We fit out utility vehicles for rangers and pest-control crews, who carry long guns in soft cases loose behind the seats. We need an upright floor rack for two cased long guns.

1. It holds two cases side by side. Either comes out without disturbing the other.
2. Cases are 60 to 75 mm thick and, front to back, up to 180 mm deep at 60 mm thick or 125 mm at 75 mm thick. Butt ends are at least 120 mm deep. A cased gun weighs up to 5 kg, with its centre of mass about 500 mm above the butt.
3. Hard stops and bumps reach 3 g, downwards and in any horizontal direction. Nothing may take a lasting bend. A hand pressing down with 150 N on one side must not turn a support out of level.
4. Crews open and close it daily with one gloved hand and no tools. Surfaces that bear the case are soft.
5. The installer sets its lean once, with the rack on the floor: upright to at least 25 degrees back, in three or more settings. Once locked, it has no more than 10 mm of play either way at its top.
6. The upper support adjusts over at least 120 mm of height.
7. Upright and empty, it fits within 350 mm wide, 210 mm deep and 870 mm high, and weighs no more than 3.2 kg.
8. It fixes with 1/4 in bolts. The installer drills the floor to suit.
9. It lives with rain, mud, dust and constant shaking. Nothing may work loose, and worn soft parts are changed with hand tools.
10. We expect 1,000 a year, at a middle price. The maker is a small sheet-metal shop that assembles by hand. The budget covers jigs and simple cutters, not moulds, press dies or special extrusions.

## Design

**What a hard stop does to the rack**

1. At 3 g a cased gun pushes with 5 × 3 × 9.81 ≈ 150 N, so two push with 300 N. With the butt 71 mm above the floor, that force acts at 571 mm.
2. Each case stands on an arm and leans in two cradles. The lower cradle is at 232 mm. The upper has holes at 587, 635, 683 and 731 mm, all above the centre of mass. Its worst share is at the lowest hole: 150 × (571 − 232) / (587 − 232) = 143 N.

**One post between two cases**

3. A single post carries both cases, one on each side.
   - A flat 3 mm aluminium backplate 300 mm wide would see 300 × 571 / 450 mm³ ≈ 380 MPa, far past yield.
   - A second post would add 0.9 kg and take the rack to 3.7 kg, over the limit.
4. The post is stock 6063-T6 tube, 25.4 × 50.8 × 3.2 mm, with its deep side fore and aft.
   - In a forward stop the stress at the lock bolt is 300 × 443 / 5,436 mm³ ≈ 24 MPa. Sideways it is about 44 MPa at the bolt hole.
   - A 25.4 mm square tube would also survive, but would bend nearly six times as far.

**A lean that cannot slip**

5. The post turns on a pivot bolt 46 mm up. Two swing bars run from a rear bolt, 127 mm behind the pivot, to a lock bolt 82 mm above it. The three bolts make a triangle.
   - The alternative is a clamp bolt in a curved slot. In a 76 mm cheek it could sit at most 30 mm from the pivot, and would have to hold 300 × 525 / 30 = 5.3 kN by friction. One M6 bolt at about 4.2 kN, gripping two faces, holds about 1.7 kN.
   - In the triangle the lever is 69 mm, so each bar carries 300 × 525 / 69 / 2 ≈ 1.14 kN. That is 48 MPa on the edge of its hole.
6. Five holes at 20 mm in each bar lock the post at 0, 16, 30, 44 and 59 degrees. Three more holes up the post give other steps.
7. Bolt holes are drilled 6.3 mm and finish near 6.14 mm under the coat. On full 6 mm shanks, six such fits at ±0.07 mm, over the 69 mm lever and 735 mm of post, give 4.5 mm each way at the top. The thinnest shanks that the standard allows at this length, 5.7 mm, could treble it to 14 mm. Tightening hides this only until a hard stop, when the two bars pull with 2.3 kN against about 1.7 kN of grip. The shanks must therefore be gauged at 5.9 mm or more, for 7.7 mm.
8. The post's foot stands 19 mm off the floor. Its corners swing at 37 mm from the pivot, so they pass 9 mm above the floor.

**Feet and arms**

9. The base is two lengths of stock 6061-T6 angle, 76 × 51 × 6.35 mm, with the post between their cheeks. A welded base would be softened at the heel, where side loads bend it. Each foot has two 7.9 mm holes for 1/4 in bolts.
10. The arms are 6 mm 5052 strip bent to an L, outside the cheeks on the pivot bolt. With 150 N at the tip, the section through the pivot hole sees 150 × 90 / 115 mm³ ≈ 118 MPa; the guaranteed yield is 159.
11. A 5 mm spring pin, 13 mm below the pivot, keys both arms to the post, so they stay square under the cradles at every lean. It runs in a curved slot in each cheek, whose ends stop the post at about 2 degrees forward and 60 back.

**Cradles for thick and thin cases**

12. Each cradle is a U of 4 × 38 mm strip, open to the front and lined with 10 mm of foam. The opening is 90 mm wide, so a 75 mm case slides in easily.
13. A hook-and-loop strap closes it. A rigid gate would suit one depth of case, but ours vary by 55 mm or more. A 20 mm tab stays free for a gloved hand.
    - Round a 180 × 60 mm case the strap needs about 123 mm more than across an empty cradle. Of 191 mm of lap, 68 mm remain, or 17 cm². Rounded corners and squeezed foam should bring that nearer 90 mm.
    - At an assumed 7 N/cm² the 17 cm² hold 119 N. The two runs of strap share 143 N at about 75 N each. Shallower cases pull harder, but leave more lap.
14. Two cradles share a U-shaped crossbar of 5 mm strip, held to the back of the post by one bolt. On the upper pair, moving that bolt changes the height.
    - A hand on the outer side of one cradle turns the crossbar with 150 × 154 mm ≈ 23 N m. Friction under the bolt holds about 8.
    - A spring pin 30 mm below the bolt therefore keys the crossbar to the post, at 770 N.
15. Screws and clinch nuts clamp cradle to crossbar through steel washers that sit in holes in the strap. No webbing is in the clamp to creep, and a strap can be changed.

**Making 1,000 a year**

- Post and angles: sawn from stock, then drilled or milled. The holes and slot in an angle's cheek are cut in one set-up.
- Bars, arms, crossbars and cradles: laser-cut 5052, which takes the bends. Close holes are drilled in jigs, after bending where there is a bend.
- All made metal pieces are powder coated. Press-fit holes are kept free of coat.
- Cushions, hook patches and straps: cut with steel rules, so their outlines are plain.
- Bought: vinyl cap, arm sleeves and tip covers, spacers, pins, bolts, nylon-insert nuts, clinch nuts, washers, and screws with a nylon thread-lock patch.

**Order of assembly**

1. Press the arm pin into the bare post, while its far side can still rest on an anvil.
2. Slip the angles over the pin's ends, press on the arms and fit the pivot bolt.
3. Fit the rear spacer, swing bars and rear bolt, then the bar spacers and lock bolt. The bar spacers are as thick as a cheek, so the bars lie parallel. The rear one is as long as the post is wide, so the cheeks are not pinched.
4. Press a pin into each crossbar and the clinch nuts into each cradle. Line the cradle and add its tip cover, patch and strap. Leave it in its nest with the washers in the strap's holes, and lower the crossbar onto it; otherwise the washers drop out. Drive both screws, then lower this half onto the second cradle in the same way.
5. Bolt both pairs to the post. Push on sleeves and cap.

**Check against the brief**

1. Two cases, each removed alone: met; each has its own arm, cradles and straps.
2. Case sizes: met for room, with a 90 mm opening for 75 mm and 68 mm of lap left round 180 × 60 mm. A 60 mm case has 30 mm of side room until the cradle is squeezed to it, which takes an estimated 175 N or more, beyond the 119 N that the strap holds round the deepest case. This stays open: it needs thicker cushions, or the buyer's word that the case may shift.
3. 3 g without a lasting bend: met by calculation for post, bars, arms and crossbars (143 × 86 / 106 mm³ ≈ 116 MPa in a crossbar's back, against 159). Two places remain:
   - the cradle, missed: estimated at 156 MPa with the upper pair at 635 mm and so about 177 at the lowest hole, against 159. Before release its strip must become 5 mm thick, for 177 × (4/5)² ≈ 113 MPa, and be loaded to 3 g at that hole; the thicker strip adds about 0.12 kg and 4 mm of width, and doubles the force that squeezes it to a thin case;
   - the angle's heel, to be tested: estimated at 145 MPa against 240.

   Hand load: the pin keeps the pair level but for about 0.6 degree of play; the twist of crossbar and cradle under the load is to be tested.
4. One gloved hand: to be tested, with the strap's grip. Soft surfaces: met at cushions and sleeves; the cradle's inner tip shows narrow bands of coated metal beside the strap, which must be covered with soft edge trim.
5. Lean: met, with upright, 16 and 30 degrees inside the useful range. Play at the top: met on full 6 mm shanks, at 4.5 mm each way; missed on the thinnest, at up to 14 mm against 10, until the bolt order sets the 5.9 mm least shank.
6. Upper adjustment: met, 144 mm.
7. Size and mass: met, 313 × 183 × 783 mm and 2.8 kg.
8. Floor bolts: met, with four 7.9 mm holes for 1/4 in (6.35 mm) bolts.
9. Weather and shaking: to be tested. Changing soft parts: met; a strap comes off with the pair's bolt and two screws, vinyl covers pull off, and cushions and patches peel off.
10. Price: not costed; this has to be worked out for 1,000 a year before release. Tooling needs no mould, press die or special extrusion.

**Trade-offs I accept**

- The lower cradles have one height only.
- The arms stand under the cradles' mouths and cover the front floor holes. The installer leans the post back 30 degrees to reach them. A butt only 100 mm deep would rest on the arm with just its front 25 mm.
- Beyond about 43 degrees, a butt's rear corner touches the base or floor.
- The bar spacers come loose with the lock bolt.
- The tube has no crush sleeves, so its bolts are limited to 5 N m.

design.py (build123d, millimetres) builds the pieces and their assembly, and ends with product, the parts list, where each made piece names the folder of its shop programs.

FILE: design.py
"""Upright floor rack for two cased long guns."""
from math import acos, asin, atan2, cos, degrees, hypot, radians, sin

from build123d import *


INCH = 25.4
SHEET = 4  # swing bars and cradles
BAR_W = INCH  # swing bars, arms and crossbars
SKIN, STRETCH = 1.5, 0.3  # wall of the vinyl cap, sleeves and tip covers; they are this tight a side
BOLT_D, PITCH = 6, 1
BOLT_HOLE = 6.3  # drilled; 0.14 of play on a bolt's plain shank once coated

POST_W, POST_D, POST_L, POST_R = INCH, 2 * INCH, 30 * INCH, 1.5  # stock tube
POST_WALL = INCH / 8
POST_Z = 19  # the foot swings clear of the floor
PIVOT_Z, LOCK_Z, LOCK_PITCH, LOCK_HOLES = 46, 128, INCH, 4
LOWER_Z, UPPER_Z, UPPER_PITCH = 232, 635, 48
SIDE_HOLES = [PIVOT_Z, *(LOCK_Z + k * LOCK_PITCH for k in range(LOCK_HOLES))]
FRONT_HOLES = [LOWER_Z, *(UPPER_Z + k * UPPER_PITCH for k in (-1, 0, 1, 2))]
PEG_DROP, PEG_HOLE = 30, 5.5  # a hole in the rear wall under each cradle bolt takes the crossbar's peg
CAP_H, CAP_R = 25, 3

CHEEK_H, FOOT_W, ANGLE_T = 3 * INCH, 2 * INCH, INCH / 4  # stock extruded angle
BASE_L, BASE_FRONT, CHEEK_R, FOOT_R = 7 * INCH, -POST_D / 2, 10, 8
FLOOR_HOLE, FLOOR_X, FLOOR_Y = 7.9, 4 * INCH, 6 * INCH  # 5/16 in holes for 1/4 in floor bolts
CHEEK_X = POST_W / 2 + ANGLE_T  # outer face of a cheek
REAR_Y = BASE_L + 2 * BASE_FRONT  # the rear bolt, level with the pivot

# The arm pin keys both arms to the post, under the pivot. It runs in a slot in each cheek, whose ends stop the tilt
PIN_DROP, SLOT_W, SLOT_SWEEP = 13, 6, 58

LINK_L = hypot(REAR_Y, LOCK_Z - PIVOT_Z)
LINK_PITCH, LINK_HOLES = 20, 5
LINK_XS = [0, *(LINK_L - k * LINK_PITCH for k in range(LINK_HOLES))]
SPACER_D, SPACER_BORE = 19, 6.5  # stock spacers for 1/4 in bolts

ARM_T, ARM_BEND_R = 6, 9  # the least inside radius that this plate bears
ARM_TOP, ARM_FOOT, ARM_FOOT_R, ARM_TIP, ARM_TIP_R = 71, 25, 5, 112, 12
SLEEVE_L, SLEEVE_R = 72, 3

CROSS_T, CROSS_BEND_R = 5, 6.5
CROSS_W, CROSS_TIP, CROSS_R = 60, -23, 3  # inside width; y and corner radius of the legs' ends
TONGUE_W = 18  # carries the peg that keeps the crossbar level
SCREW_HOLE = 5.5
SCREW_YS = (-14, 12)

STRAP_W, STRAP_T, STRAP_R = 25, 1, 1
RIBS, RIB_PITCH, RIB_DEEP = 28, 4, 0.15  # the webbing's weave, drawn across the mouth only
STRAP_WRAP = 150
STRAP_TAB = 20  # its pile is pressed flat, so that it stays free to peel by
STRAP_ROOT = 32  # y of the fixed end
CRADLE_H, CRADLE_R, CRADLE_CORNER = 38, 59, 2  # CRADLE_R: outside
CRADLE_X = CROSS_W / 2 + CROSS_T + STRAP_T + CRADLE_R  # centre of the curve
CRADLE_Y = 43
INNER_LEG, OUTER_LEG = CRADLE_Y - CROSS_TIP, 56
FOAM, FOAM_BACK = 10, 2  # the cushion starts FOAM_BACK behind the inner tip
COVER_L, COVER_R, COVER_BORE = 25, 3, INCH / 2
PATCH_LEG = OUTER_LEG + SKIN - COVER_L  # what the tip cover leaves of the outer leg
PATCH_T = SKIN  # hook tape under the strap's tail, flush with the tip cover

WASHER_D, WASHER_BORE, WASHER_T = 18, 6.4, 1.6  # ISO 7093
STRAP_WASHER_D, STRAP_WASHER_BORE = 10, 5.3  # ISO 7089, as thick as the strap
HEX_AF, HEX_CHAMFER, HEAD_H, NUT_H, NYLON_H, NYLON_D = 10, 0.6, 4, 6, 2, 9.4  # DIN 931, ISO 4017, ISO 7040
TILT_BOLT_L, THREAD_L = 65, 18  # post, cheeks and swing bars bear on the plain shank; the link bolts' ends are left uncut
CRADLE_BOLT_L = 70  # its nut lies behind the crossbar
SCREW_D, SCREW_L, SCREW_HEAD, SCREW_K, SOCKET_AF, SOCKET_DEEP = 5, 14, 9.5, 2.75, 3, 2  # ISO 7380; its tip passes the clinch nut under the cushion, and a nylon patch locks it
CLINCH_D, CLINCH_H, CLINCH_HOLE, CLINCH_SHANK = 8.7, 2, 6.4, 0.9
PIN_D, PIN_WALL, PIN_CHAMFER, PIN_SLOT, PEG_L, ARM_PIN_L = 5, 1, 1, 0.6, 10, 50  # ISO 8752

UP = (Align.CENTER, Align.CENTER, Align.MIN)
DOWN = (Align.CENTER, Align.CENTER, Align.MAX)

# The strap's span slants back from the inner tip to the tip cover; places are about the cradle's centre.
STRAP_IN = Vector(-CRADLE_R + STRAP_R, -INNER_LEG)  # centres of its two corners
STRAP_OUT = Vector(CRADLE_R + SKIN - COVER_R, -OUTER_LEG - SKIN + COVER_R)
STRAP_SLANT = degrees(atan2((STRAP_OUT - STRAP_IN).Y, (STRAP_OUT - STRAP_IN).X) - atan2(COVER_R - STRAP_R, (STRAP_OUT - STRAP_IN).length))


def polar(radius, angle):
    return Vector(radius * cos(radians(angle)), radius * sin(radians(angle)))


def u_band(radius, thickness, inner_leg, outer_leg):
    """The plan of a U that opens to -y; radius is its outside."""
    with BuildSketch() as band:
        Circle(radius)
        Circle(radius - thickness, mode=Mode.SUBTRACT)
        split(bisect_by=Plane.XZ, keep=Keep.BOTTOM)
        for side, leg in ((-1, inner_leg), (1, outer_leg)):
            with Locations((side * (radius - thickness / 2), -leg / 2)):
                Rectangle(thickness, leg)
    return band.sketch


def make_post():
    with BuildPart() as post:
        with BuildSketch(Plane.XY.offset(POST_Z)):
            RectangleRounded(POST_W, POST_D, POST_R)
            Rectangle(POST_W - 2 * POST_WALL, POST_D - 2 * POST_WALL, mode=Mode.SUBTRACT)
        extrude(amount=POST_L)
        with Locations(Plane.YZ):
            with Locations(*[(0, z) for z in SIDE_HOLES]):
                Hole(BOLT_HOLE / 2)
            with Locations((0, PIVOT_Z - PIN_DROP)):
                Hole(PIN_D / 2)
        with Locations(Plane.XZ), Locations(*[(0, z) for z in FRONT_HOLES]):
            Hole(BOLT_HOLE / 2)
        with Locations(Plane.XZ.offset(-POST_D / 2)), Locations(*[(0, z - PEG_DROP) for z in FRONT_HOLES]):
            Hole(PEG_HOLE / 2, POST_WALL)
    return post.part


def make_right_base():
    with BuildPart() as base:
        with BuildSketch(Plane.XZ.offset(-BASE_FRONT)):
            with Locations((POST_W / 2, 0)):
                Rectangle(FOOT_W, ANGLE_T, align=Align.MIN)
                Rectangle(ANGLE_T, CHEEK_H, align=Align.MIN)
        extrude(amount=-BASE_L)
        fillet(base.edges().filter_by(Axis.X).group_by(Axis.Z)[-1], CHEEK_R)
        fillet(base.edges().filter_by(Axis.Z).group_by(Axis.X)[-1], FOOT_R)
        with Locations((FLOOR_X / 2, BASE_FRONT + BASE_L / 2)), GridLocations(0, FLOOR_Y, 1, 2):
            Hole(FLOOR_HOLE / 2)
        with Locations(Plane.YZ), Locations((0, PIVOT_Z), (REAR_Y, PIVOT_Z)):
            Hole(BOLT_HOLE / 2)
        with BuildSketch(Plane.YZ):
            with BuildLine(mode=Mode.PRIVATE) as path:
                CenterArc((0, PIVOT_Z), PIN_DROP, 270 - SLOT_SWEEP, SLOT_SWEEP)
            SlotArc(path.wire(), SLOT_W)
        extrude(amount=CHEEK_X, mode=Mode.SUBTRACT)
    return base.part


def make_left_base():
    return mirror(make_right_base(), Plane.YZ)


def make_swing_bar():
    """Along x from the rear bolt."""
    with BuildPart() as bar:
        with BuildSketch():
            with Locations((LINK_L / 2, 0)):
                SlotCenterToCenter(LINK_L, BAR_W)
        extrude(amount=SHEET)
        with Locations(*[(x, 0) for x in LINK_XS]):
            Hole(BOLT_HOLE / 2)
    return bar.part


def make_arm():
    """Bolt and pin fix it to the post, so that it stays square under the cradles at every lean."""
    with BuildPart() as arm:
        with BuildSketch(Plane.XZ):
            with BuildLine():
                FilletPolyline((ARM_TIP, ARM_TOP), (CHEEK_X, ARM_TOP), (CHEEK_X, ARM_FOOT), radius=ARM_BEND_R + ARM_T)
                offset(amount=ARM_T, side=Side.LEFT)
            make_face()
        extrude(amount=BAR_W / 2, both=True)
        fillet(arm.edges().filter_by(Axis.Z).group_by(Axis.X)[-1], ARM_TIP_R)
        fillet(arm.edges().filter_by(Axis.X).group_by(Axis.Z)[0], ARM_FOOT_R)
        with Locations(Plane.YZ), Locations((0, PIVOT_Z)):
            Hole(BOLT_HOLE / 2)
            with Locations((0, -PIN_DROP)):
                Hole(PIN_D / 2)
    return arm.part


def crossbar_face(width):
    """The crossbar's band with its tongue, about the bolt."""
    with BuildSketch() as face:
        Rectangle(width, BAR_W)
        with Locations((0, -PEG_DROP / 2)):
            SlotCenterToCenter(PEG_DROP, TONGUE_W, rotation=90)
        fillet(face.vertices().filter_by(lambda v: abs(v.Y) < BAR_W), CROSS_R)
    return face.sketch


def make_crossbar():
    """About the post's axis; its back lies on the post's rear face."""
    with BuildPart() as bar:
        with BuildSketch():
            with Locations((0, POST_D / 2)):
                with Locations((0, CROSS_T)):
                    RectangleRounded(CROSS_W + 2 * CROSS_T, 2 * POST_D, CROSS_BEND_R + CROSS_T, align=(Align.CENTER, Align.MAX))
                RectangleRounded(CROSS_W, 2 * POST_D, CROSS_BEND_R, align=(Align.CENTER, Align.MAX), mode=Mode.SUBTRACT)
            split(bisect_by=Plane.XZ.offset(-CROSS_TIP), keep=Keep.BOTTOM)
        extrude(amount=BAR_W / 2, both=True)
        fillet(bar.edges().filter_by(Axis.X).group_by(Axis.Y)[0], CROSS_R)
        with BuildSketch(Plane.XZ.offset(-POST_D / 2)):
            add(crossbar_face(CROSS_W - 2 * CROSS_BEND_R))
        extrude(amount=-CROSS_T)
        with Locations(Plane.XZ):
            Hole(BOLT_HOLE / 2)
            with Locations((0, -PEG_DROP)):
                Hole(PIN_D / 2)
        with Locations(Plane.YZ), Locations(*[(y, 0) for y in SCREW_YS]):
            Hole(SCREW_HOLE / 2)
    return bar.part


def screw_places():
    """On the outside of the cradle's inner leg, with z into the cradle."""
    return [Pos(-CRADLE_R, y - CRADLE_Y) * Rot(0, 90, 0) for y in SCREW_YS]


def make_cradle():
    with BuildPart() as cradle:
        extrude(u_band(CRADLE_R, SHEET, INNER_LEG, OUTER_LEG), amount=CRADLE_H / 2, both=True)
        fillet(cradle.edges().filter_by(Axis.X).filter_by(lambda e: e.center().Y < -1), CRADLE_CORNER)
        with Locations(*screw_places()):
            Hole(CLINCH_HOLE / 2, SHEET)
    return cradle.part


def make_cushion():
    """Its outer end is squeezed under the tip cover."""
    with BuildPart() as cushion:
        extrude(u_band(CRADLE_R - SHEET, FOAM, INNER_LEG - FOAM_BACK, OUTER_LEG), amount=CRADLE_H / 2, both=True)
    return cushion.part


def make_hook_patch():
    """From the tip cover round the back of the cradle."""
    with BuildPart() as patch:
        with BuildSketch():
            with BuildLine():
                Line((CRADLE_R, -PATCH_LEG), (CRADLE_R, 0))
                CenterArc((0, 0), CRADLE_R, 0, STRAP_WRAP)
                offset(amount=PATCH_T, side=Side.RIGHT)
            make_face()
        extrude(amount=STRAP_W / 2, both=True)
    return patch.part


def make_strap():
    """Its root hangs on two washers, through which the screws clamp the cradle to the crossbar, metal on metal. Its loop face closes on the hook patch."""
    normal, tail = STRAP_SLANT - 90, CRADLE_R + PATCH_T
    with BuildPart() as strap:
        with BuildSketch():
            with BuildLine():
                Line((-CRADLE_R, STRAP_ROOT - CRADLE_Y), (-CRADLE_R, STRAP_IN.Y))
                CenterArc(STRAP_IN, STRAP_R, 180, 90 + STRAP_SLANT)
                Line(STRAP_IN + polar(STRAP_R, normal), STRAP_OUT + polar(COVER_R, normal))
                CenterArc(STRAP_OUT, COVER_R, normal, -normal)
                Line((tail, STRAP_OUT.Y), (tail, 0))
                CenterArc((0, 0), tail, 0, STRAP_WRAP)
                PolarLine(polar(tail, STRAP_WRAP), STRAP_TAB, STRAP_WRAP + 90)
                offset(amount=STRAP_T, side=Side.RIGHT)
            make_face()
        extrude(amount=STRAP_W / 2, both=True)
        with Locations(*screw_places()):
            Hole(STRAP_WASHER_D / 2, STRAP_T)
        middle = (STRAP_IN + STRAP_OUT) / 2 + polar((STRAP_R + COVER_R) / 2 + STRAP_T, normal)
        with Locations(Location(middle, STRAP_SLANT)), GridLocations(RIB_PITCH, 0, RIBS, 1):
            Box(RIB_PITCH / 2, 2 * RIB_DEEP, STRAP_W, mode=Mode.SUBTRACT)
    return strap.part


def make_cap():
    """Stock vinyl cap for 1 x 2 in tube; the post's top lies at z = 0."""
    with BuildPart() as cap:
        with Locations((0, 0, SKIN)):
            Box(POST_W + 2 * SKIN, POST_D + 2 * SKIN, CAP_H, align=DOWN)
        fillet(cap.edges().sort_by(Axis.Z)[4:], CAP_R)
        with BuildSketch():
            RectangleRounded(POST_W - 2 * STRETCH, POST_D - 2 * STRETCH, POST_R)
        extrude(amount=-CAP_H, mode=Mode.SUBTRACT)
    return cap.part


def make_tip_cover():
    """Stock vinyl cap for 1/2 x 1-1/2 in; the cradle's tip lies at z = 0, its outer face at x = 0."""
    with BuildPart() as cover:
        with Locations((-COVER_BORE / 2, 0, SKIN)):
            Box(COVER_BORE + 2 * SKIN, CRADLE_H + 2 * SKIN, COVER_L, align=DOWN)
        fillet(cover.edges().sort_by(Axis.Z)[4:], COVER_R)
        with Locations((-COVER_BORE / 2, 0)):
            Box(COVER_BORE - 2 * STRETCH, CRADLE_H - 2 * STRETCH, COVER_L, align=DOWN, mode=Mode.SUBTRACT)
    return cover.part


def make_sleeve():
    """Stock vinyl grip for 1/4 x 1 in flat bar; along z, with the arm's tip at z = 0."""
    with BuildPart() as sleeve:
        with BuildSketch(Plane.XZ):
            with Locations((0, SKIN)):
                SlotOverall(2 * SLEEVE_L, BAR_W + 2 * SKIN, rotation=90, align=(Align.MAX, Align.CENTER))
        extrude(amount=ARM_T / 2 + SKIN, both=True)
        fillet(sleeve.edges().filter_by(Plane.XZ), SLEEVE_R)
        with BuildSketch(Plane.XZ):
            SlotOverall(2 * SLEEVE_L, BAR_W - 2 * STRETCH, rotation=90, align=(Align.MAX, Align.CENTER))
        extrude(amount=ARM_T / 2 - STRETCH, both=True, mode=Mode.SUBTRACT)
        split(bisect_by=Plane.XY.offset(SKIN - SLEEVE_L))
    return sleeve.part


def make_ring(outside, bore, length):
    with BuildPart() as ring:
        Cylinder(outside / 2, length, align=UP)
        Hole(bore / 2)
    return ring.part


def make_bar_spacer():
    """As thick as a cheek, so that the swing bars lie parallel."""
    return make_ring(SPACER_D, SPACER_BORE, ANGLE_T)


def make_rear_spacer():
    """Keeps the rear bolt from pinching the cheeks."""
    return make_ring(SPACER_D, SPACER_BORE, POST_W)


def make_hexagon(height):
    corner = HEX_AF / 2 / cos(radians(30))
    with BuildPart() as hexagon:
        Cylinder(corner + 0.01, height, align=UP)
        chamfer(hexagon.edges().filter_by(GeomType.CIRCLE), corner - HEX_AF / 2 + 0.05)
        with BuildSketch():
            RegularPolygon(corner, 6)
        extrude(amount=height, mode=Mode.INTERSECT)
    return hexagon.part


def make_bolt(length):
    with BuildPart() as bolt:
        Cylinder(BOLT_D / 2, length, align=DOWN)
        chamfer(bolt.edges().group_by(Axis.Z)[0], HEX_CHAMFER)
        add(make_hexagon(HEAD_H))
    return bolt.part


def make_nut():
    with BuildPart() as nut:
        add(make_hexagon(NUT_H))
        with Locations((0, 0, NUT_H)):
            Cylinder(NYLON_D / 2, NYLON_H, align=UP)
        fillet(nut.edges().group_by(Axis.Z)[-1], HEX_CHAMFER)
        Hole(BOLT_D / 2)
    return nut.part


def make_cradle_screw():
    with BuildPart() as screw:
        with BuildSketch(Plane.XZ):
            Ellipse(SCREW_HEAD / 2, SCREW_K)
            Rectangle(SCREW_HEAD / 2, SCREW_K, align=Align.MIN, mode=Mode.INTERSECT)
        revolve(axis=Axis.Z)
        Cylinder(SCREW_D / 2, SCREW_L, align=DOWN)
        chamfer(screw.edges().group_by(Axis.Z)[0], HEX_CHAMFER)
        with BuildSketch(Plane.XY.offset(SCREW_K)):
            RegularPolygon(SOCKET_AF / 2, 6, major_radius=False)
        extrude(amount=-SOCKET_DEEP, mode=Mode.SUBTRACT)
    return screw.part


def make_clinch_nut():
    with BuildPart() as nut:
        Cylinder(CLINCH_D / 2, CLINCH_H, align=UP)
        Cylinder(CLINCH_HOLE / 2, CLINCH_SHANK, align=DOWN)
        Hole(SCREW_D / 2)
    return nut.part


def make_spring_pin(length):
    with BuildPart() as pin:
        Cylinder(PIN_D / 2, length, align=DOWN)
        chamfer(pin.edges().filter_by(GeomType.CIRCLE), PIN_CHAMFER, PIN_WALL / 2)
        Hole(PIN_D / 2 - PIN_WALL)
        with Locations((PIN_D / 2, 0)):  # the slot lies in the line of the load
            Box(PIN_D, PIN_SLOT, length, align=DOWN, mode=Mode.SUBTRACT)
    return pin.part


def lock_position(hole):
    """The post's lean and the bars' rise, in degrees, with the lock bolt that many holes down the bars."""
    a, b = LOCK_Z - PIVOT_Z, REAR_Y
    at_pivot = lambda c: degrees(acos((a * a + b * b - c * c) / (2 * a * b)))
    at_rear = lambda c: degrees(acos((b * b + c * c - a * a) / (2 * b * c)))
    short = LINK_L - hole * LINK_PITCH
    return at_pivot(LINK_L) - at_pivot(short), at_rear(short) - at_rear(LINK_L)


if __name__ == "__main__":
    sides = [Location(), Rot(0, 180, 0)]  # right, left: a cradle's pieces are the same turned over
    turns = [Location(), Rot(0, 0, 180)]
    levels = [Pos(0, 0, z) for z in (LOWER_Z, UPPER_Z)]
    cradles = [level * side * Pos(CRADLE_X, CRADLE_Y) for level in levels for side in sides]
    screws = [place * screw for place in cradles for screw in screw_places()]
    # Bolts' axes, heads toward +z, and how far each stack reaches to the head's and the nut's side
    stacks = [(Pos(0, y, z) * Rot(0, -90, 0), CHEEK_X + t, CHEEK_X + t) for y, z, t in ((0, PIVOT_Z, ARM_T), (REAR_Y, PIVOT_Z, SHEET), (0, LOCK_Z, SHEET))]
    stacks += [(level * Rot(90, 0, 0), POST_D / 2, POST_D / 2 + CROSS_T) for level in levels]
    heads = [axis * Pos(0, 0, reach) for axis, reach, _ in stacks]
    tails = [axis * Rot(180, 0, 0) * Pos(0, 0, reach) for axis, _, reach in stacks]
    on_washer = Pos(0, 0, WASHER_T)
    link = Plane((0, REAR_Y, PIVOT_Z), x_dir=(0, -REAR_Y, LOCK_Z - PIVOT_Z), z_dir=(1, 0, 0))

    bar, arm, sleeve, crossbar = make_swing_bar(), make_arm(), make_sleeve(), make_crossbar()
    cradle, cushion, cover, patch, strap = make_cradle(), make_cushion(), make_tip_cover(), make_hook_patch(), make_strap()
    tilt_bolt, cradle_bolt, nut, peg = make_bolt(TILT_BOLT_L), make_bolt(CRADLE_BOLT_L), make_nut(), make_spring_pin(PEG_L)
    screw, clinch_nut, strap_washer = make_cradle_screw(), make_clinch_nut(), make_ring(STRAP_WASHER_D, STRAP_WASHER_BORE, STRAP_T)
    washer, bar_spacer = make_ring(WASHER_D, WASHER_BORE, WASHER_T), make_bar_spacer()

    assembly = Compound(children=[
        Location() * make_right_base(),  # Right base-1
        Location() * make_left_base(),  # Left base-1
        Location() * make_post(),  # Post-1
        Pos(0, 0, POST_Z + POST_L) * make_cap(),  # Cap-1
        link.offset(CHEEK_X).location * bar,  # Swing bar-1
        link.offset(-CHEEK_X - SHEET).location * bar,  # Swing bar-2
        *[turn * Pos(POST_W / 2, 0, LOCK_Z) * Rot(0, 90, 0) * bar_spacer for turn in turns],  # Bar spacer
        Pos(-POST_W / 2, REAR_Y, PIVOT_Z) * Rot(0, 90, 0) * make_rear_spacer(),  # Rear spacer-1
        *[turn * arm for turn in turns],  # Arm
        Plane.YZ.offset(ARM_PIN_L / 2).location * Pos(0, PIVOT_Z - PIN_DROP) * make_spring_pin(ARM_PIN_L),  # Arm pin-1
        *[turn * Plane.YZ.shift_origin((0, 0, ARM_TOP - ARM_T / 2)).offset(ARM_TIP).location * sleeve for turn in turns],  # Sleeve
        *[level * crossbar for level in levels],  # Crossbar
        *[level * Pos(0, POST_D / 2 + CROSS_T, -PEG_DROP) * Rot(-90, 0, 0) * peg for level in levels],  # Peg
        *[place * cradle for place in cradles],  # Cradle
        *[place * cushion for place in cradles],  # Cushion
        *[place * Pos(CRADLE_R, -OUTER_LEG) * Rot(90, 0, 0) * cover for place in cradles],  # Tip cover
        *[place * patch for place in cradles],  # Hook patch
        *[place * strap for place in cradles],  # Strap
        *[place * Pos(0, 0, -STRAP_T - CROSS_T) * Rot(180, 0, 0) * screw for place in screws],  # Cradle screw
        *[place * Pos(0, 0, -STRAP_T) * strap_washer for place in screws],  # Strap washer
        *[place * Pos(0, 0, SHEET) * clinch_nut for place in screws],  # Clinch nut
        heads[0] * on_washer * tilt_bolt,  # Pivot bolt-1
        *[place * on_washer * tilt_bolt for place in heads[1:3]],  # Link bolt
        *[place * on_washer * cradle_bolt for place in heads[3:]],  # Cradle bolt
        *[place * washer for place in heads + tails],  # Washer
        *[place * on_washer * nut for place in tails],  # Locknut
    ])

    def named(piece, *numbers):
        return [f"{piece}-{n}" for n in numbers]

    def put(copies, way, travel):
        return {"put": copies, "from": way, "travel": travel}

    def cradle_on(k, x, other):
        """Cradle k stays in its nest while it is padded and strapped; the other group is laid on its washers and screwed down."""
        both = (2 * k - 1, 2 * k)
        return [{"put": [f"Cradle-{k}"]}, put(named("Clinch nut", *both), [x, 0, 0], 10), put([f"Cushion-{k}"], [0, -1, 0], 130), put([f"Tip cover-{k}"], [0, -1, 0], 30),
                put([f"Hook patch-{k}"], [x, 2, 0], 60), {"put": [f"Strap-{k}"], "in_place": "wound"}, put(named("Strap washer", *both), [-x, 0, 0], 10),
                put([f"@{other}"], [-x, 0, 0], 30), put(named("Cradle screw", *both), [-x, 0, 0], 15)]

    def cradle_pair(n):
        """Crossbar n is pegged, screwed to its right cradle, and then with that to its left one."""
        return [{"group": f"crossbar {n}", "steps": [{"put": [f"Crossbar-{n}"]}, put([f"Peg-{n}"], [0, 1, 0], 15)]},
                {"group": f"half {n}", "steps": cradle_on(2 * n - 1, 1, f"crossbar {n}")},
                {"group": f"pair {n}", "steps": cradle_on(2 * n, -1, f"half {n}")}, put([f"@pair {n}"], [0, 1, 0], 70)]

    def bolted(n, bolt, way):
        """Bolt n goes in from that way; washer and nut from the other."""
        back = [-v for v in way]
        return [put([f"Washer-{n}"], way, 10), put([bolt], way, 75), put([f"Washer-{n + 5}"], back, 20), put([f"Locknut-{n}"], back, 20)]

    def made(folder, material, finish):
        return {"folder": folder, "material": material, "finish": finish}

    def bought(name, material, finish, grams, **more):
        return {"bought": name, "material": material, "finish": finish, "grams": grams, **more}

    def thread(male, start, end):
        return [{"male": male, "d": BOLT_D, "pitch": PITCH, "from": [0, 0, start], "to": [0, 0, end]}]

    ALU, POWDER = "aluminium 5052-H32", "black paint"
    VINYL = ("TPE", "black plastic")
    SPACER, PIN = ("aluminium", "black paint"), ("stainless spring steel 301", "stainless steel")
    TILT_BOLT = bought(f"hexagon bolt DIN 931 M6x{TILT_BOLT_L}, class 8.8", "bolt steel 23MnB4", "zinc steel", 16, threads=thread(True, THREAD_L - TILT_BOLT_L, -TILT_BOLT_L))
    FOUR, EIGHT = range(1, 5), range(1, 9)
    CASE_LOAD, CASE_CENTRE = 150, 500  # newtons: a cased gun of 5 kg at 3 g; its centre of mass above the butt
    UPPER_LOAD = round(CASE_LOAD * (ARM_TOP + CASE_CENTRE - LOWER_Z) / (UPPER_Z - LOWER_Z))  # the upper cradle's share
    STRAP_OPEN, TAIL_OPEN = 80, 90
    lean, drop = lock_position(2)
    SLOT_SPARE = degrees(asin((SLOT_W - PIN_D) / 2 / PIN_DROP))
    TILT = [round(-SLOT_SPARE, 1), round(SLOT_SWEEP + SLOT_SPARE, 1)]
    NUT_OFF = 360 * THREAD_L / PITCH  # the nut stands clear of the lock bolt
    FREE = {"lock nut": NUT_OFF + 360 * TILT_BOLT_L / PITCH, "lock bolt": TILT_BOLT_L}
    strap_root = Pos(STRAP_IN.X + 1, -INNER_LEG - STRAP_R - STRAP_T / 2)
    tail_root = Pos(CRADLE_R + PATCH_T + STRAP_T / 2, 0)
    product = {
        "name": "Upright floor rack for two cased long guns",
        "yearly": 1000,
        "pieces": {
            "Right base": made("right_base", "aluminium 6061-T6", POWDER),
            "Left base": made("left_base", "aluminium 6061-T6", POWDER),
            "Post": made("post", "aluminium 6063-T6", POWDER),
            "Swing bar": made("swing_bar", ALU, POWDER),
            "Arm": made("arm", ALU, POWDER),
            "Crossbar": made("crossbar", ALU, POWDER),
            "Cradle": made("cradle", ALU, POWDER),
            "Cushion": made("cushion", "foam", "black foam"),
            "Strap": made("strap", "fabric", "black fabric"),
            "Hook patch": made("hook_patch", "fabric", "black fabric"),
            "Cap": bought("dipped vinyl cap over tube 1 x 2 in, 1 in long", *VINYL, 10),
            "Sleeve": bought("dipped vinyl grip for flat bar 1/4 x 1 in, 2-3/4 in long", *VINYL, 9),
            "Tip cover": bought("dipped vinyl cap 1/2 x 1-1/2 in, 1 in long", *VINYL, 6),
            "Bar spacer": bought("black aluminium round spacer, plain, outside 3/4 in, 1/4 in long", *SPACER, 4.3),
            "Rear spacer": bought("black aluminium round spacer, plain, outside 3/4 in, 1 in long", *SPACER, 17),
            "Pivot bolt": TILT_BOLT,
            "Link bolt": TILT_BOLT,
            "Cradle bolt": {"bought": f"ISO4017 M6x{CRADLE_BOLT_L}"},
            "Locknut": bought("nylon-insert nut ISO 7040 M6, class 8", "cold-heading steel C10C", "zinc steel", 3, threads=thread(False, 0, NUT_H)),
            "Washer": bought("large or penny washer ISO7093 M6, 18 x 1.6, zinc steel", "mild steel", "zinc steel", 2.8),
            "Cradle screw": {"bought": f"ISO7380 M5x{SCREW_L}, nylon patch thread lock", "finish": "zinc steel"},
            "Strap washer": {"bought": "ISO7089 M5"},
            "Clinch nut": {"bought": "CLINCH M5"},
            "Peg": bought(f"stainless spring pin ISO 8752 5 x {PEG_L}", *PIN, 0.9),
            "Arm pin": bought(f"stainless spring pin ISO 8752 5 x {ARM_PIN_L}", *PIN, 4.6),
        },
        # The upper cradle pair is unbolted and refitted at one of four heights
        "bodies": {
            "base": ["Right base-1", "Left base-1"],
            "post": ["Post-1", "Cap-1", "Arm pin-1", *named("Washer", 4, 5, 9, 10), *named("Locknut", 4, 5),
                     *[f"{piece}-{n}" for piece in ("Arm", "Sleeve", "Bar spacer", "Crossbar", "Peg", "Cradle bolt") for n in (1, 2)],
                     *[f"{piece}-{n}" for piece in ("Cradle", "Cushion", "Tip cover", "Hook patch") for n in FOUR],
                     *[f"{piece}-{n}" for piece in ("Cradle screw", "Strap washer", "Clinch nut") for n in EIGHT]],
            "right bar": ["Swing bar-1"],
            "left bar": ["Swing bar-2"],
            "lock bolt": ["Link bolt-2", "Washer-3"],
            "lock nut": ["Locknut-3", "Washer-8"],
            **{f"strap {n}": [f"Strap-{n}"] for n in FOUR},
        },
        # Cap and sleeves are stretched on, the pins driven in; cushions and hook patches are self-adhesive; a tip cover pinches cradle and cushion together
        "joins": [["Cap-1", "Post-1", "press"], *[["Arm pin-1", copy, "press"] for copy in ("Post-1", "Arm-1", "Arm-2")],
                  *[[f"{a}-{n}", f"{b}-{n}", "press"] for a, b in (("Sleeve", "Arm"), ("Peg", "Crossbar")) for n in (1, 2)],
                  *[[f"Clinch nut-{n}", f"Cradle-{(n + 1) // 2}", "press"] for n in EIGHT],
                  *[[f"{piece}-{n}", f"Cradle-{n}", how] for piece, how in (("Cushion", "glue"), ("Hook patch", "glue"), ("Tip cover", "clamp")) for n in FOUR]],
        "joints": [
            {"name": "lock bolt", "type": "slide", "on": "post", "moves": "lock bolt", "at": [0, 0, LOCK_Z], "axis": [-1, 0, 0], "range": [0, FREE["lock bolt"]], "comes_out": True,
             "after": {"lock nut": FREE["lock nut"]}, "holds_by": ["Washer-8", "Swing bar-1"]},
            {"name": "lock nut", "type": "screw", "on": "lock bolt", "moves": "lock nut", "at": [0, 0, LOCK_Z], "axis": [1, 0, 0], "pitch": PITCH, "range": [0, FREE["lock nut"]], "comes_out": True},
            # All bolts are tightened to 5 N m; with the lock bolt out, about 35 N at its top leans the post. The five holes of the bars lock it from upright to 59 degrees back
            {"name": "tilt", "type": "hinge", "on": "base", "moves": "post", "at": [0, 0, PIVOT_Z], "axis": [-1, 0, 0], "range": TILT, "after": FREE, "holds_by": ["Link bolt-2", "Swing bar-1"]},
            # A free bar swings from its arm over to the vehicle's floor
            *[{"name": f"{side} bar", "type": "hinge", "on": "base", "moves": f"{side} bar", "at": [0, REAR_Y, PIVOT_Z], "axis": [-1, 0, 0], "range": [-15, 160], "after": FREE,
               "holds_by": [f"Swing bar-{n}", f"{side.title()} base-1"]} for n, side in ((1, "right"), (2, "left"))],
            *[{"name": f"strap {n}", "type": "hinge", "on": "post", "moves": f"strap {n}", "at": list((place * strap_root).position), "axis": [0, 0, (-1) ** n], "range": [0, STRAP_OPEN],
               "flexes": f"Strap-{n}", "after": {f"tail {n}": TAIL_OPEN}} for n, place in zip(FOUR, cradles)],
        ],
        "stops": [{"joint": "tilt", "at": end, "between": ["Arm pin-1", "Right base-1"]} for end in TILT],
        "limbs": [{"name": f"tail {n}", "of": f"Strap-{n}", "box": [[-2 * CRADLE_R, 0, -STRAP_W], [2 * CRADLE_R, 2 * CRADLE_R, STRAP_W]], "at": list((place * tail_root).position),
                   "axis": [0, 0, (-1) ** n], "range": [0, TAIL_OPEN], "holds_by": [f"Strap-{n}", f"Hook patch-{n}"]} for n, place in zip(FOUR, cradles)],
        "order": [
            # The arm pin is pressed into the bare post over a hollow anvil; each arm is then pressed onto it, with its far end backed
            {"group": "pinned post", "steps": [{"put": ["Post-1"]}, put(["Arm pin-1"], [1, 0, 0], 55)]},
            {"put": ["Right base-1"]}, put(["@pinned post"], [-1, 0, 0], 30), put(["Left base-1"], [-1, 0, 0], 30),
            put(["Arm-1"], [1, 0, 0], 60), put(["Arm-2"], [-1, 0, 0], 60), *bolted(1, "Pivot bolt-1", [-1, 0, 0]),
            put(["Rear spacer-1"], [0, 1, 0], 40), put(["Swing bar-1"], [1, 0, 0], 30), put(["Swing bar-2"], [-1, 0, 0], 30), *bolted(2, "Link bolt-1", [-1, 0, 0]),
            put(named("Bar spacer", 1, 2), [0, -1, 0], 40), *bolted(3, "Link bolt-2", [-1, 0, 0]),
            *cradle_pair(1), *bolted(4, "Cradle bolt-1", [0, -1, 0]), *cradle_pair(2), *bolted(5, "Cradle bolt-2", [0, -1, 0]),
            put(["Sleeve-1"], [1, 0, 0], 80), put(["Sleeve-2"], [-1, 0, 0], 80), put(["Cap-1"], [0, 0, 1], 30),
        ],
        "show": [
            {"move": {f"tail {n}": TAIL_OPEN for n in FOUR}, "seconds": 0.5},
            {"move": {f"strap {n}": STRAP_OPEN for n in FOUR}, "seconds": 0.6},
            {"move": {f"strap {n}": 0 for n in FOUR}, "seconds": 0.6},
            {"move": {f"tail {n}": 0 for n in FOUR}, "seconds": 0.5},
            {"move": {"lock nut": NUT_OFF}, "seconds": 0.6},
            {"move": FREE, "seconds": 0.6},
            {"move": {"tilt": lean, "right bar": drop, "left bar": drop}, "seconds": 1.6},
            {"move": {"lock nut": NUT_OFF, "lock bolt": 0}, "seconds": 0.6},
            {"move": {"lock nut": 0}, "seconds": 0.6},
        ],
        "stands": False,  # four floor bolts, fitted by the installer, hold it
        "mounted": ["Right base-1", "Left base-1"],
        # A case presses down on its arm, back or sideways on its cradles, and forward on its straps
        "carries": [*[{"on": [f"Arm-{n}"], "newtons": CASE_LOAD} for n in (1, 2)],
                    *[{"on": named(piece, *which), "newtons": 2 * load, "way": way} for piece, way in (("Cradle", [0, 1, 0]), ("Cradle", [1, 0, 0]), ("Strap", [0, -1, 0]))
                      for which, load in ((FOUR, CASE_LOAD), ((3, 4), UPPER_LOAD))]],
        "spec": {"size": [313, 183, 783], "grams": 2800, "mates": [[f"{side} base-1", f"holes {FLOOR_Y:g}"] for side in ("Right", "Left")]},
    }
